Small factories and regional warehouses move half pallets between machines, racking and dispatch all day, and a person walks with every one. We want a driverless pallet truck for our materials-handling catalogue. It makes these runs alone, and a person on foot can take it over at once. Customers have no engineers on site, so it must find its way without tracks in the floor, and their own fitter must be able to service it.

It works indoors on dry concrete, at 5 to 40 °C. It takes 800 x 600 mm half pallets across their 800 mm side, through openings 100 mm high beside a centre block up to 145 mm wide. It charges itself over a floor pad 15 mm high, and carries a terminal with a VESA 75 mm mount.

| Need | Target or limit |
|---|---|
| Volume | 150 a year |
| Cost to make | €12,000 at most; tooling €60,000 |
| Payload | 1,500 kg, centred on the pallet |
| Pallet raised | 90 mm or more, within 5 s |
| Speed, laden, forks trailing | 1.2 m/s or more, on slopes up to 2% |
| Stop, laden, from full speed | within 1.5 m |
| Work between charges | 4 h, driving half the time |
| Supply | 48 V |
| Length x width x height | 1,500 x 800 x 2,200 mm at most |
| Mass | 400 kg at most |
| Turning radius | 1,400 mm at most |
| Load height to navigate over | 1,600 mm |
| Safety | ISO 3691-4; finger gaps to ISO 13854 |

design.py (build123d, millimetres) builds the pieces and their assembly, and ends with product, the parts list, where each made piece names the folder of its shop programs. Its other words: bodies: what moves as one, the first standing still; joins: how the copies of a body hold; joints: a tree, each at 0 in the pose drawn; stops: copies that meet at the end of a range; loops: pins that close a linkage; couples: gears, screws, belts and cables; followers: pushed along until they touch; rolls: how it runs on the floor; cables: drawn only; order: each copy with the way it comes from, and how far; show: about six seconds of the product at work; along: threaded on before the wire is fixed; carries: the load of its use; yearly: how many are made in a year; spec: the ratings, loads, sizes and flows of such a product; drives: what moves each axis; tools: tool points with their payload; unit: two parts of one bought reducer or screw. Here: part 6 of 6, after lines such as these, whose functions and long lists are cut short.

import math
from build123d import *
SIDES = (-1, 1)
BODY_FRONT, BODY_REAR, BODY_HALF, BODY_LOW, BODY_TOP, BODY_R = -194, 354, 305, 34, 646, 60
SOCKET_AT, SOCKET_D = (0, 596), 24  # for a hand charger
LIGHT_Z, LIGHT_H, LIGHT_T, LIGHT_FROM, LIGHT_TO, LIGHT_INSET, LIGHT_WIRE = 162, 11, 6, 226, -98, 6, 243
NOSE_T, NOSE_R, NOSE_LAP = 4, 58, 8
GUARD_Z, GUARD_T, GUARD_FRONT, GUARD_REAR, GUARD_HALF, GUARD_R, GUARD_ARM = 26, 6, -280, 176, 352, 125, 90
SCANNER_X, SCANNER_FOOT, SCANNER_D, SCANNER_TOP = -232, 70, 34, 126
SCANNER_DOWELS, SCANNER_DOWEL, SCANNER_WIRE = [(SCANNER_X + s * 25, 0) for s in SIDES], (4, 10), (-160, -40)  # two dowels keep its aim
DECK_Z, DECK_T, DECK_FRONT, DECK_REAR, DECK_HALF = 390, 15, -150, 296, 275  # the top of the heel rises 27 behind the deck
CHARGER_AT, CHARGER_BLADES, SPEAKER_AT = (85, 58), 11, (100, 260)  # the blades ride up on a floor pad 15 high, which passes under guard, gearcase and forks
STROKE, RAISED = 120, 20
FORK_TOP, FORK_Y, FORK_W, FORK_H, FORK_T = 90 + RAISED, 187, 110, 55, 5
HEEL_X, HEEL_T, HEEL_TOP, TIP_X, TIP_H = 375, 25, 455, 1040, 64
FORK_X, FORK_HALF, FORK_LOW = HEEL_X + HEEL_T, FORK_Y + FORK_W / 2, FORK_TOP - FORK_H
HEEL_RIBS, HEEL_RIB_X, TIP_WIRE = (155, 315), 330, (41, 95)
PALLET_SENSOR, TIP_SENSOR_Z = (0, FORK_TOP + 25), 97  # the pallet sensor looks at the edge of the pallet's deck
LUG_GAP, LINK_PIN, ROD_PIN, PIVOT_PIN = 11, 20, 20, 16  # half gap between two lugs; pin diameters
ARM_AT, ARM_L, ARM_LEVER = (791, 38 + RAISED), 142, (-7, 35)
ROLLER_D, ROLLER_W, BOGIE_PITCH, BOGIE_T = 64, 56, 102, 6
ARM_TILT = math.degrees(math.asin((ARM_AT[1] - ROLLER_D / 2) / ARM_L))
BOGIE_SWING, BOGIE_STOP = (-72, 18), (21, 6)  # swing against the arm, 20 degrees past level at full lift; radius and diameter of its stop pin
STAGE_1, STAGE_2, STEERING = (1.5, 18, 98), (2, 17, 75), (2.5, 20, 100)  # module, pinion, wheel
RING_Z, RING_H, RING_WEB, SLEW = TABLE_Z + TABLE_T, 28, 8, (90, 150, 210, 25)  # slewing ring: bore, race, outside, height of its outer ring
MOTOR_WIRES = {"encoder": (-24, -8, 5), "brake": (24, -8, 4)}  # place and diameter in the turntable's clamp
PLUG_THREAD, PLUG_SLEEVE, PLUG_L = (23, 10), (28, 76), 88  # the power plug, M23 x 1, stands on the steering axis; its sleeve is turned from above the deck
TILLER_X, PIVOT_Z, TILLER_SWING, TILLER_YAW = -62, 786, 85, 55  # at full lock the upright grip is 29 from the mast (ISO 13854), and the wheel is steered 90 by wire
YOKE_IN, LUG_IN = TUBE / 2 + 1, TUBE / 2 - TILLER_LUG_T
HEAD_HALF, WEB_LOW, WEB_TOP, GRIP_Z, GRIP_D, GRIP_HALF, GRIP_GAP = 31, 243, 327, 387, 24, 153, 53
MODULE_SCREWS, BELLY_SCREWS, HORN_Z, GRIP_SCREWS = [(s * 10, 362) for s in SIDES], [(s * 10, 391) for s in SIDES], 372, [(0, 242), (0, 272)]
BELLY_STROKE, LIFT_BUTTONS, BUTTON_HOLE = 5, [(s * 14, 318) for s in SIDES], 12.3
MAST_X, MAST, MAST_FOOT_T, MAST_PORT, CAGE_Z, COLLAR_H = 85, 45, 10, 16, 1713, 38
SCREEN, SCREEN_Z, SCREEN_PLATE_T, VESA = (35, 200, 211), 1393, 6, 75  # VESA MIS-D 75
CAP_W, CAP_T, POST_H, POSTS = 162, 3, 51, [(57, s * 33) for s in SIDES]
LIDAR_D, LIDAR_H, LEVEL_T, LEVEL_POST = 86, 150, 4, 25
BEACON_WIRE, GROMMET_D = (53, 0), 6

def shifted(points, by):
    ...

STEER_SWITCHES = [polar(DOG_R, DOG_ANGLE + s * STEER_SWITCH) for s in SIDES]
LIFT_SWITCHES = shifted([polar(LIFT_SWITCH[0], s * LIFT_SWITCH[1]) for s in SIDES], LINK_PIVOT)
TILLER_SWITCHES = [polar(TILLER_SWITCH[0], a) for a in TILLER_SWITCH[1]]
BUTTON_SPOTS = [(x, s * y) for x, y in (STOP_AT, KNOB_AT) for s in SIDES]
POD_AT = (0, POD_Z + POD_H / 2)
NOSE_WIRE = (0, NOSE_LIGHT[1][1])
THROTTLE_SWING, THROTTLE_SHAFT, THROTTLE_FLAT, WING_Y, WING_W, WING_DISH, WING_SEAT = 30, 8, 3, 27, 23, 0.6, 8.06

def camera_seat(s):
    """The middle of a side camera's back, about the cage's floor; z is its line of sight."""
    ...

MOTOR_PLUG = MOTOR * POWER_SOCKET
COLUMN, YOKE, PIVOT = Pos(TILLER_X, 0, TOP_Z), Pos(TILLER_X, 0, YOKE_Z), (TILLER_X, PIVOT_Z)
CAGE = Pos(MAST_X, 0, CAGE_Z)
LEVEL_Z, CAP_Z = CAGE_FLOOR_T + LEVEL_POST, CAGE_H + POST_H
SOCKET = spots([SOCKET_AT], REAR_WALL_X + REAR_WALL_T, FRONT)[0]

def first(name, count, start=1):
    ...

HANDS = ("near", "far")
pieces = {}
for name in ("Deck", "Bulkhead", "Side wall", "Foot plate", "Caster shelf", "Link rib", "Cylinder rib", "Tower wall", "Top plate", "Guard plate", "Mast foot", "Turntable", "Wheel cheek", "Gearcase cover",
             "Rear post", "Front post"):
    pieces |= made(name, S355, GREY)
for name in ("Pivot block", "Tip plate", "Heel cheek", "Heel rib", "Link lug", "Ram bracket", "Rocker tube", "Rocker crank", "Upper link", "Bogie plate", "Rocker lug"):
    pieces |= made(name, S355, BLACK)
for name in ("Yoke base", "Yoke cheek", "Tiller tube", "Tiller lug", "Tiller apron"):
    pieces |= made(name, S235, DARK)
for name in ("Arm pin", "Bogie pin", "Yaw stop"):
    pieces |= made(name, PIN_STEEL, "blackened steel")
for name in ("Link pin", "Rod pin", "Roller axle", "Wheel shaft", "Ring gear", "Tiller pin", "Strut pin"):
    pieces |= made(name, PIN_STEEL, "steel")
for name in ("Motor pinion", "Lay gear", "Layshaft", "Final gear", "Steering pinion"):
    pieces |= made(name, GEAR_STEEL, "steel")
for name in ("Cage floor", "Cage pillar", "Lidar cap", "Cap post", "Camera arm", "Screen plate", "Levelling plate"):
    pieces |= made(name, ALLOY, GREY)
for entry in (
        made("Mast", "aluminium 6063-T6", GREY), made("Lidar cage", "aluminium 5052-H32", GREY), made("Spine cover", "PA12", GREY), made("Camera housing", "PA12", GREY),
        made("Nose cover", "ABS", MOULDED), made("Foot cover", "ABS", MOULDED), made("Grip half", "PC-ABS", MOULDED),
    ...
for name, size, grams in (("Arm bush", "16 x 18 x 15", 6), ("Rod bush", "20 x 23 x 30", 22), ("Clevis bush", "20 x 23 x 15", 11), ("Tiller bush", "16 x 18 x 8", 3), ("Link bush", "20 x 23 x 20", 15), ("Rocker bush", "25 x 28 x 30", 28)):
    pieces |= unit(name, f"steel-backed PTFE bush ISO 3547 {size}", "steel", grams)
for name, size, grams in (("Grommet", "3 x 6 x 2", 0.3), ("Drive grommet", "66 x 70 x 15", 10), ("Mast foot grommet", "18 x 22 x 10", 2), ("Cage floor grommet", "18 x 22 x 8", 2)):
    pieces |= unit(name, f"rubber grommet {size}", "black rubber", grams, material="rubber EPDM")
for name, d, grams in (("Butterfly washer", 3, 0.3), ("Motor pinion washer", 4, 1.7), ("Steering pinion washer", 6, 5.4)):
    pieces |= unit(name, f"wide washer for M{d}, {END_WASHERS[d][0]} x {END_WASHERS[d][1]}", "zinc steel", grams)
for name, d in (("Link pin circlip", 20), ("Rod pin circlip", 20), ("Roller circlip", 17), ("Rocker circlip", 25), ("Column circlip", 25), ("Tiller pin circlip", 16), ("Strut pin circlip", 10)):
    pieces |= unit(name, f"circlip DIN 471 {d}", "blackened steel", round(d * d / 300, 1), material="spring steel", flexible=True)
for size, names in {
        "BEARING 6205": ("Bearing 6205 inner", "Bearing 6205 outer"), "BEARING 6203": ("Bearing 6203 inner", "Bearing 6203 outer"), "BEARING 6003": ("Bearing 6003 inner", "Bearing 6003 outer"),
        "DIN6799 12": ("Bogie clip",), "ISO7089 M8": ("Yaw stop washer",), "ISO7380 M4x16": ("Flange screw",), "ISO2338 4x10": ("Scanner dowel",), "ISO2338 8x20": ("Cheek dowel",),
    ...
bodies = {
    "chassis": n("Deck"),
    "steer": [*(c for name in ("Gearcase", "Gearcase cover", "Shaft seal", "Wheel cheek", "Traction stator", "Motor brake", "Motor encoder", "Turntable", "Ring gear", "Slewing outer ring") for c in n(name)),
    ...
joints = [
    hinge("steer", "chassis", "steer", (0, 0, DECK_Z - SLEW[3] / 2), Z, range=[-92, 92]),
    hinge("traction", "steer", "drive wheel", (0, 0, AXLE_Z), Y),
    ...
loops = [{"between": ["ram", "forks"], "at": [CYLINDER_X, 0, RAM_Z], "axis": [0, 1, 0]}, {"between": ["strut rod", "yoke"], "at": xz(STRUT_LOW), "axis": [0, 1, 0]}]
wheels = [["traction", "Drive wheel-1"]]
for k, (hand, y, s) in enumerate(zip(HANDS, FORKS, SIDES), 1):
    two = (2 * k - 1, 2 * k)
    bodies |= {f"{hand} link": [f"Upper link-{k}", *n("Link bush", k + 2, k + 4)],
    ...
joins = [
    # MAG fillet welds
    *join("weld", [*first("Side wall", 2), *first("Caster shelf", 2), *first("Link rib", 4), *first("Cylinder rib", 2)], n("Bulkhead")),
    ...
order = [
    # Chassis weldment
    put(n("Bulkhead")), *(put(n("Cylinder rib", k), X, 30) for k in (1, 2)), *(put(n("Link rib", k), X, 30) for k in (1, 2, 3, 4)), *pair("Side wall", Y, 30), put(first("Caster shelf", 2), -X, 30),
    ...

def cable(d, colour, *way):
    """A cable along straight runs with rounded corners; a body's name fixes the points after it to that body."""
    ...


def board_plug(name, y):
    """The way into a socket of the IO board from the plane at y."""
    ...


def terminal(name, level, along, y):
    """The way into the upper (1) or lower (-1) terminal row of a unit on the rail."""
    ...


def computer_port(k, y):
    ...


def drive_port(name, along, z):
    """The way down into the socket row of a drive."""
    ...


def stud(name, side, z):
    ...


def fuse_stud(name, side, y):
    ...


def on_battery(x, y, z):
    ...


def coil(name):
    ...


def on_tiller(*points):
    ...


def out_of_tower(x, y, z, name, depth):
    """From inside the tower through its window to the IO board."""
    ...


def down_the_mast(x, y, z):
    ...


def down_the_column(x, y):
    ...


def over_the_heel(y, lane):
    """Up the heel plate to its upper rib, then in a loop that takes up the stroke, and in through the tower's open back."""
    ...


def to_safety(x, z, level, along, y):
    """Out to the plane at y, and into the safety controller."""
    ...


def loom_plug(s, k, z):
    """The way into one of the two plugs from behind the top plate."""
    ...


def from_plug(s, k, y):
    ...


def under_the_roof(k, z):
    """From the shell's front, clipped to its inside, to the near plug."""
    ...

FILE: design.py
def motor_loop(name, top, down):
    """From the turntable's clamp up the tower and down again; as on the power cable, half a metre takes up the steering's sweep."""
    x, y, _ = MOTOR_WIRES[name]
    return [(x, y, RING_Z + 10), "chassis", (x, y, top), (*down, top)]

# Rails, all isolated from the chassis, which the antistatic wheel discharges
#   48 V, 63 A fuse, 10 and 16 mm2: battery (50 Ah), switched on by the far key switch. The main contactor feeds both drives and the pump contactor.
#     100 ohm across it charge the drives with 0.5 A at most; it closes when they report 44 V, and opens only for a stop button or a fault.
#     The floor contacts and the socket in the rear wall go to the battery's own charge port, which is dead until a charger answers.
#   48 V, 10 A control fuse, 1.5 mm2: both converters.
#   24 V, 10 A, 1.5 mm2: converter 24 V to the IO board, where each plug has its own resettable fuse of 0.2 to 2 A. Its four outlets feed the safety controller
#     with the scanner, the logic of both drives, and the wireless client, whose PoE ports feed the side cameras.
#   12 V, 8 A: converter 12 V. Computer, which feeds lidar and screen by PoE, the front camera by USB, and the tiller's units by their CAN leads.
# Motors
#   Traction motor 30 A, 75 A peak: traction drive, 4 x 4 mm2, torsion-rated, to the plug that stands in the slewing ring's bore; its encoder on the same drive; its brake (0.8 A) on the IO board's brake output.
#   Steering motor 10 A, 30 A peak: steering drive, 4 x 1.5 mm2; its absolute encoder on the same drive.
#   Pump motor 21 A: pump contactor, 10 mm2; lowering valve (0.7 A) and that contactor's coil (0.3 A) on IO board outputs. All three coils are clamped at 27 V, and drop fast.
# Signals
#   IO board inputs: two steering reference and two lift switches, pallet sensor. Outputs: lights, beacon, speaker.
#     By the lift switches and the pallet sensor, the computer lets the truck travel empty only with its forks down.
#   CAN: computer, safety controller, IO board, both drives, battery, throttle module (with horn and the hold-to-run lift and lower buttons), tiller angle sensor.
#   Ethernet: computer to lidar, screen and wireless client, whose switch takes the side cameras.
# Safety controller
#   Inputs: both stop buttons, the near selector (manual or automatic), scanner, belly switch, two tiller switches that let it drive between 35 and 70 degrees,
#     both fork tip sensors, and both motors' encoders, looped through their drives.
#   On CAN it tells the computer the mode, the scanner's warning field, the state of every input and the speed that it allows. It hears the drives' link voltage,
#     on which it closes the main contactor, and the computer's request to mute the tip sensors, which it grants only under 0.1 m/s and for 0.5 m. No stop depends on CAN.
#   It holds all travel to 1.2 m/s, and automatic travel with the forks leading to 0.3 m/s (ISO 3691-4), from which the laden truck stops in 0.1 m.
#   To stop, it has the motor brake at 0.3 g at most and watches the ramp (SS1); then, or at once if the ramp fails, it takes the torque off both drives and
#   opens the IO board's stop circuit, which feeds brake, valve and pump contactor. The main contactor's coil has an output of its own.
# The leads of what sits on the shell end in two plugs behind the rear wall, which are pulled before it slides off.
cables = [
    # 48 V
    cable(9, "red", on_battery(160, -67, 601), on_battery(160, -117, 606), *fuse_stud("Main fuse", -1, 10)),
    cable(9, "red", (284, -50, 568), (284, -50, 610), (284, -175, 610), *stud("Main contactor", -1, 540)),
    cable(9, "red", *stud("Main contactor", 1, 530)[::-1], (200, -270, 530), (-15, -270, 487), (-15, -215, 487), *drive_port("Traction drive", 30, 487)),
    cable(9, "black", on_battery(186, -67, 601), on_battery(186, -117, 610), (296, -60, 614), (296, -235, 614), (275, -278, 545), (-30, -278, 487), *drive_port("Traction drive", 15, 487)),
    cable(7, "black", *drive_port("Traction drive", 62, 480)[::-1], *drive_port("Steering drive", -40, 480)),
    cable(7, "red", *stud("Main contactor", 1, 545)[::-1], *drive_port("Steering drive", -30, 545)),
    cable(7, "red", *stud("Main contactor", 1, 502)[::-1], *stud("Pump contactor", 1, 502)),
    *(cable(4, "red", *stud("Main contactor", s, 492 + 3 * s)[::-1], *stud("Precharge resistor", s, 480 + 3 * s)) for s in SIDES),
    cable(7, "red", (231, -164, 471), (236, -140, 471), (241, -115, 450), (241, -115, 378)),
    cable(7, "black", (269, -115, 378), (269, -115, 452), (319, -115, 452), (319, 117, 601), on_battery(193, -60, 601)),
    *(cable(7, colour, (225, CHARGER_AT[0] + 14 * s, 82), (225, CHARGER_AT[0] + 14 * s, 130), (250 + 5 * s, 48, 200), (250 + 5 * s, 48, 470), on_battery(184 + 6 * s, -129, 564), on_battery(184 + 6 * s, -98, 564))
      for s, colour in zip(SIDES, ("red", "black"))),
    cable(7, "black", (SOCKET * Pos(0, 0, -30)).position, (268, *SOCKET_AT), (268, -28, 470), (268, 34, 470), on_battery(184, -137, 555), on_battery(184, -98, 555)),  # its loop lets the rear wall come away
    cable(7, "red", *fuse_stud("Main fuse", 1, -47)[1:], (288, -30, 542), *fuse_stud("Control fuse", 1, -57)[1:]),
    cable(4, "red", *fuse_stud("Control fuse", -1, -40)[::-1], (262, -40, 602), (262, -240, 602), (-40, -240, 511), *terminal("Converter 24 V", -1, -15, -240)),
    cable(4, "black", *drive_port("Traction drive", 5, 478)[::-1], (-40, -235, 478), *terminal("Converter 24 V", -1, 12, -235)),
    cable(4, "black", *from_plug(1, 1, 70), on_battery(145, -88, 599), on_battery(145, -70, 599)),
    cable(4, "black", *terminal("Converter 24 V", -1, 20, -220)[::-1], *terminal("Converter 12 V", -1, 4, -220)),
    # 24 V and 12 V
    cable(6, "black", *terminal("Converter 24 V", 1, 5, -228)[::-1], (-20, -228, 596), *board_plug("supply", -228)),
    cable(4, "black", *terminal("Safety controller", 1, 28, -236)[::-1], *board_plug("safety controller", -236)),
    cable(4, "black", *terminal("Wireless client", 1, -8, -218)[::-1], *board_plug("wireless client", -218)),
    cable(4, "black", *drive_port("Traction drive", 45, 484)[::-1], (100, -172, 484), *board_plug("traction drive", -172)),
    cable(4, "black", *drive_port("Steering drive", 30, 500)[::-1], *board_plug("steering drive", -190)),
    cable(4, "black", *terminal("Converter 12 V", 1, 0, -195)[::-1], (30, -195, 606), (120, -195, 606), *computer_port(0, -195)),
    # Motors
    cable(12, "orange", "steer", (MOTOR_PLUG * Pos(0, 0, PLUG_L)).position, "chassis", (0, 0, 608), (-48, -58, 608), (-48, -58, 449), (-48, -144, 449)),
    cable(5, "green", "steer", (-13.4, -127, 297.4), (-40, -127, 326), (-24, -85, 330), (*MOTOR_WIRES["encoder"][:2], 330), *motor_loop("encoder", 585, (-16, -50)), (-16, -50, 449), (-16, -144, 449)),
    cable(4, "black", "steer", (43, -106, 284), (62, -106, 284), (62, -100, 322), (24, -85, 331), (*MOTOR_WIRES["brake"][:2], 331), *motor_loop("brake", 585, (24, -45)), (24, -45, 460), (24, -115, 460), (98, -115, 460),
          *board_plug("brake", -115)),
    cable(8, "orange", (110, 0, 568), (70, 0, 568), (70, -30, 468), (70, -150, 468), *drive_port("Steering drive", -20, 475)),
    cable(5, "green", (110, 0, 586), (58, 0, 586), (58, -30, 476), (58, -150, 476), *drive_port("Steering drive", 0, 480)),
    cable(3, "black", *coil("Main contactor"), (170, -256, 470), *to_safety(-60, 470, -1, 7, -256)),
    cable(3, "black", *coil("Pump contactor"), (165, -152, 466), (125, -152, 466), *board_plug("pump contactor", -152)),
    cable(3, "black", (308, -95, 208), (308, -36, 208), (298, -36, 260), (298, -36, 440), (250, -59, 440), *out_of_tower(111, -59, 440, "valve", -112)),
    cable(10, "black", (215, -41, 222), (215, -41, 300), (290, -41, 300), (290, -41, 114)),  # G1/4 hose, 20 MPa, with a loop for the cylinder's swing
    # Buttons, scanner and stop circuit
    *(cable(4, "yellow", (x + 10.5, y, 616), (234 + 5 * (k > 1), y, 616), *loom_plug(-1 if y < 0 else 1, 4 + (k > 1), 616)) for k, (x, y) in enumerate(BUTTON_SPOTS)),
    *(cable(4, "yellow", *from_plug(s, 0, -262 - 2 * s), *to_safety(-60, 608, 1, 4 * s - 24, -262 - 2 * s)) for s in SIDES),
    cable(4, "yellow", *terminal("Safety controller", -1, 28, -225)[::-1], (-96, -225, 475), *drive_port("Traction drive", -51, 475)),
    cable(4, "yellow", *terminal("Safety controller", -1, 21, -245)[::-1], (-60, -245, 478), (135, -245, 478), *drive_port("Steering drive", 20, 478)),
    cable(4, "yellow", *terminal("Safety controller", -1, 14, -240)[::-1], (0, -240, 560), *board_plug("stop circuit", -240)),
    cable(5, "green", *drive_port("Traction drive", -66, 475)[::-1], *to_safety(-123, 475, -1, 0, -230)),
    cable(5, "green", *drive_port("Steering drive", 10, 464)[::-1], (125, -250, 464), *to_safety(-130, 464, -1, -7, -250)),
    cable(4, "black", (SCANNER_X + 33.5, -10, 39), (-190, -14, 37), (-184, SCANNER_WIRE[1], 34.5), (*SCANNER_WIRE, 34.5), (-164, SCANNER_WIRE[1], 470), *to_safety(-164, 470, -1, -28, -235)),
    # CAN and Ethernet
    cable(4, "purple", *computer_port(1, -160)[::-1], *board_plug("CAN", -160)),
    cable(4, "purple", *computer_port(2, -215)[::-1], (160, -215, 500), *drive_port("Steering drive", 40, 475)),
    cable(4, "purple", *drive_port("Steering drive", -46, 465)[::-1], *drive_port("Traction drive", 70, 470)),
    cable(4, "purple", on_battery(135, -70, 599), on_battery(135, -117, 600), (254, -30, 602), (254, -160, 602), *computer_port(3, -160)),
    cable(4, "purple", *terminal("Safety controller", 1, 16, -246)[::-1], (-60, -246, 596), (120, -246, 596), *computer_port(2, -246)),
    cable(5, "blue", *terminal("Wireless client", 1, 6, -205)[::-1], *computer_port(4, -205)),
    cable(4, "black", (BODY_FRONT, *POD_AT), (-178, *POD_AT), *under_the_roof(0, 330)),
    cable(4, "black", *from_plug(-1, 1, -180), *computer_port(5, -180)),
    # Mast
    cable(6, "black", (MAST_X, 0, CAGE_Z + LEVEL_Z + LEVEL_T), *down_the_mast(0, 0, CAGE_Z), (MAST_X, -45, 470), (MAST_X, -188, 470), *computer_port(6, -188)),
    cable(3, "black", (MAST_X - 3, 0, CAGE_Z + CAP_Z + CAP_T), (MAST_X + 4, 0, CAGE_Z + CAP_Z - 3), (MAST_X + BEACON_WIRE[0], 0, CAGE_Z + CAP_Z - 3), (MAST_X + BEACON_WIRE[0], 0, CAGE_Z + 110), (MAST_X + BEACON_WIRE[0], 20, CAGE_Z + 24),
          *down_the_mast(6, 0, CAGE_Z + 24), *out_of_tower(76, -40, 452, "beacon", -120)),
    *(cable(4, "blue", (CAGE * camera_seat(s)).position, *down_the_mast(0, s * 3, CAGE_Z - COLLAR_H / 2 - 0.5), (40 + 5 * s, -40, 470), (40 + 5 * s, -195, 470),
            *terminal("Wireless client", -1, 6 * s, -195)) for s in SIDES),
    cable(4, "black", (MAST_X - MAST / 2 - SCREEN_PLATE_T, 0, SCREEN_Z), *down_the_mast(-5.5, 0, SCREEN_Z), (94, -45, 476), (94, -170, 476), *computer_port(7, -170)),
    # Tiller
    cable(5, "black", "tiller", *on_tiller((12, 0, GRIP_Z - 35), (14.5, 0, 334), (14.5, 0, 262), (12, -13, 215)), (TILLER_X - 13, -13, PIVOT_Z + 135), (TILLER_X - 13, -9, PIVOT_Z + 26), (TILLER_X + 26, -8, PIVOT_Z + 14),
          "yoke", (TILLER_X + 30, -4, PIVOT_Z - 52), *down_the_column(2, -2), (TILLER_X + 2, -2, 470), (-30, -30, 470), (-30, -118, 470), (140, -118, 470), (200, -222, 490), *computer_port(2, -222)),
    cable(3, "yellow", "tiller", *on_tiller((24, 0, GRIP_Z - 2), (24, 0, 345), (14.5, 5, 330), (14.5, 5, 262), (12, 13, 215)), (TILLER_X - 13, 13, PIVOT_Z + 135), (TILLER_X - 13, 9, PIVOT_Z + 26), (TILLER_X + 26, 8, PIVOT_Z + 14),
          "yoke", (TILLER_X + 30, 4, PIVOT_Z - 52), *down_the_column(2, 3), (TILLER_X + 2, 3, 476), (-36, -30, 476), *to_safety(-36, 476, 1, -12, -250)),
    cable(2, "black", "tiller", *on_tiller((-22, 0, HORN_Z - 6), (-22, 0, GRIP_Z - 44), (-6, 0, GRIP_Z - 44), (-6, 0, GRIP_Z - 35))),
    *(cable(2, "black", "tiller", *on_tiller((22, y * 0.7, z + 4), (22, y / 2, 338), (8, y / 2, 343), (8, y / 2, GRIP_Z - 35))) for y, z in LIFT_BUTTONS),
    *(cable(2.5, "yellow", "yoke", (x, s * (YOKE_IN + 25), z), (x, s * (YOKE_IN + 36), z), (x + 2, s * (YOKE_IN + 28), 703), (TILLER_X + 48, s * (YOKE_IN + 20), 700), (TILLER_X + 48, s * 17, 702), *down_the_column(-3, s * 2)[1:],
            (TILLER_X - 3, s * 2, 478), (-6 + 3 * s, -45, 478), *to_safety(-6 + 3 * s, 478, 1, 4 * s, -254 + 2 * s))
      for s, (x, z) in zip(SIDES, shifted(TILLER_SWITCHES, PIVOT))),
    cable(4, "purple", (TILLER_X + 27, 0, 558), (-12, 0, 558), (10, -40, 474), (10, -134, 474), (130, -134, 474), (190, -200, 490), *computer_port(3, -200)),
    # Switches and sensors
    *(cable(3, "black", (x, y, DECK_Z + 25), (x, y, 440), *way, *out_of_tower(44 + 5 * k, -30, 440, f"steer {k}", -108 - 4 * k))
      for k, ((x, y), way) in enumerate(zip(STEER_SWITCHES, ([(100, -30, 440)], [(-60, 40, 440)])), 1)),
    *(cable(3, "black", (x, FORK_Y - LUG_GAP - 25, z), (x, 130, z), (245 + 5 * k, 56, z), (245 + 5 * k, 56, 436 + 4 * k), (215, -50, 436 + 4 * k), *out_of_tower(108 + 4 * k, -50, 436 + 4 * k, f"lift {k}", -118 - 4 * k))
      for k, (x, z) in enumerate(LIFT_SWITCHES, 1)),
    *(cable(3, "yellow", "forks", (TIP_X - FORK_T - 14, s * FORK_Y, TIP_SENSOR_Z), (TIP_X - 32, s * FORK_Y, TIP_SENSOR_Z), (TIP_X - 32, y, 100), (FORK_X + 60, y, 100), (FORK_X + 20, y, TIP_WIRE[1]), (HEEL_X - 5, y, TIP_WIRE[1]),
            *over_the_heel(y, 44 * s + 2), (118 - 2 * s, -260 + 2 * s, 456), *to_safety(-120, 458, -1, 3 * s - 18, -260 + 2 * s)) for s, y in ((s, s * (FORK_Y - TIP_WIRE[0])) for s in SIDES)),
    cable(3, "black", "forks", (FORK_X - 42, *PALLET_SENSOR), (338, *PALLET_SENSOR), (338, 100, 135), (HEEL_X - 6, 141, 135), *over_the_heel(141, 50), (112, -130, 458), *board_plug("pallet", -130)),
    # Lights and speaker; the nose light's lead has a plug, which is drawn out through the shell
    *(cable(3, "black", (BODY_FRONT, s * LIGHT_WIRE, LIGHT_Z), (-178, s * LIGHT_WIRE, LIGHT_Z), *under_the_roof(k, 400)) for s, k in zip(SIDES, (3, 2))),
    cable(3, "black", (BODY_FRONT - NOSE_T, *NOSE_WIRE), (-178, *NOSE_WIRE), (-178, -15, 400), (-178, -70, 400), *under_the_roof(1, 500)),
    cable(3, "black", *from_plug(-1, 2, -150), (190, -150, 608), (59, -150, 530), *board_plug("lights", -150)),
    cable(3, "black", (215, SPEAKER_AT[0], 293), (215, SPEAKER_AT[0], 330), (242, 40, 350), (242, 40, 428), (215, -54, 436), *out_of_tower(85, -54, 436, "speaker", -112)),
]


def lifting(start, end, seconds):
    """The lift in steps of 10; the floor keeps the bogies level."""
    heights = range(start, end, 10 if end > start else -10)[1:]
    level = lambda mm: ARM_TILT - math.degrees(math.asin((ARM_AT[1] + mm - ROLLER_D / 2) / ARM_L))
    return [{"move": {"lift": mm, **{f"{hand} bogie": level(mm) for hand in HANDS}}, "seconds": seconds / (len(heights) + 1), "steady": True} for mm in (*heights, end)]


product = {
    "name": "Autonomous pallet truck",
    "yearly": 150,
    "pieces": pieces, "bodies": bodies, "joins": joins, "joints": joints, "loops": loops, "order": order, "cables": cables,
    "couples": [{"follows": "layshaft", "drive": "traction", "ratio": -STAGE_2[2] / STAGE_2[1], "between": ["Layshaft-1", "Final gear-1"]},
                {"follows": "traction rotor", "drive": "layshaft", "ratio": -STAGE_1[2] / STAGE_1[1], "between": ["Motor pinion-1", "Lay gear-1"]},
                {"follows": "steering pinion", "drive": "steer", "ratio": -STEERING[2] / STEERING[1], "between": ["Steering pinion-1", "Ring gear-1"]},
                {"follows": "steering rotor", "drive": "steering pinion", "ratio": 40, "between": ["Reducer input-1", "Reducer output-1"], "unit": True}],
    "followers": [{"joint": "detent", "between": ["Detent ball-1", "Yaw stop-1"], "toward": -1}],
    "stops": [*({"joint": "lift", "at": at, "between": ["Cylinder ram-1", "Cylinder barrel-1"]} for at in (-RAISED, STROKE - RAISED)),
              *({"joint": "tiller pitch", "at": at, "between": ["Tiller lug-1", "Strut pin-1"]} for at in (0, TILLER_SWING)),
              *({"joint": "tiller yaw", "at": s * TILLER_YAW, "between": [f"Yaw dog-{k}", "Yaw stop-1"]} for k, s in enumerate(SIDES, 1)),
              *({"joint": f"{hand} bogie", "at": at, "between": [f"Bogie plate-{2 * k}", f"Bogie stop-{k}"]} for k, hand in enumerate(HANDS, 1) for at in BOGIE_SWING),
              *({"joint": "belly", "at": at, "between": ["Belly pad-1", "Belly switch-1"]} for at in (0, BELLY_STROKE)),
              *({"joint": "throttle", "at": s * THROTTLE_SWING, "between": ["Throttle shaft-1", "Throttle module-1"]} for s in SIDES)],
    "drives": [{"joint": "traction", "by": ["Traction stator-1", "Traction rotor-1"], "rated": 86, "peak": 214, "speed": 749, "brake": True},
               {"joint": "steer", "by": ["Steering stator-1", "Steering rotor-1"], "rated": 150, "peak": 300, "speed": 90},
               {"joint": "lift", "by": ["Cylinder barrel-1", "Cylinder ram-1"], "rated": 19000, "peak": 22000, "speed": 31, "brake": True}],  # no brake, but a check valve holds the load
    "tools": [{"on": "Fork-1", "at": [(FORK_X + TIP_X) / 2, 0, FORK_TOP], "payload_kg": 1500}],
    "carries": [{"on": first("Fork", 2), "newtons": 14700}],
    "rolls": {"along": [1, 0, 0], "wheels": wheels, "driven_by": "traction"},
    "show": [*lifting(0, -RAISED, 0.4), {"move": {"traction": 270}, "seconds": 1.2}, *lifting(-RAISED, STROKE - RAISED, 1.4), {"move": {"traction": 0}, "seconds": 1.2},
             {"move": {"tiller pitch": 50}, "seconds": 0.6}, {"move": {"tiller yaw": 44, "steer": 72, "throttle": 25}, "seconds": 0.8},
             {"move": {"tiller yaw": 0, "steer": 0, "throttle": 0}, "seconds": 0.7}, {"move": {"tiller pitch": 0}, "seconds": 0.5}, *lifting(STROKE - RAISED, 0, 1)],
    "spec": {"grams": 350000, "size": [TIP_X - GUARD_FRONT, 2 * GUARD_HALF, 2000], "volts": 48, "mates": [["Screen plate-1", "VESA 75"]]},
}
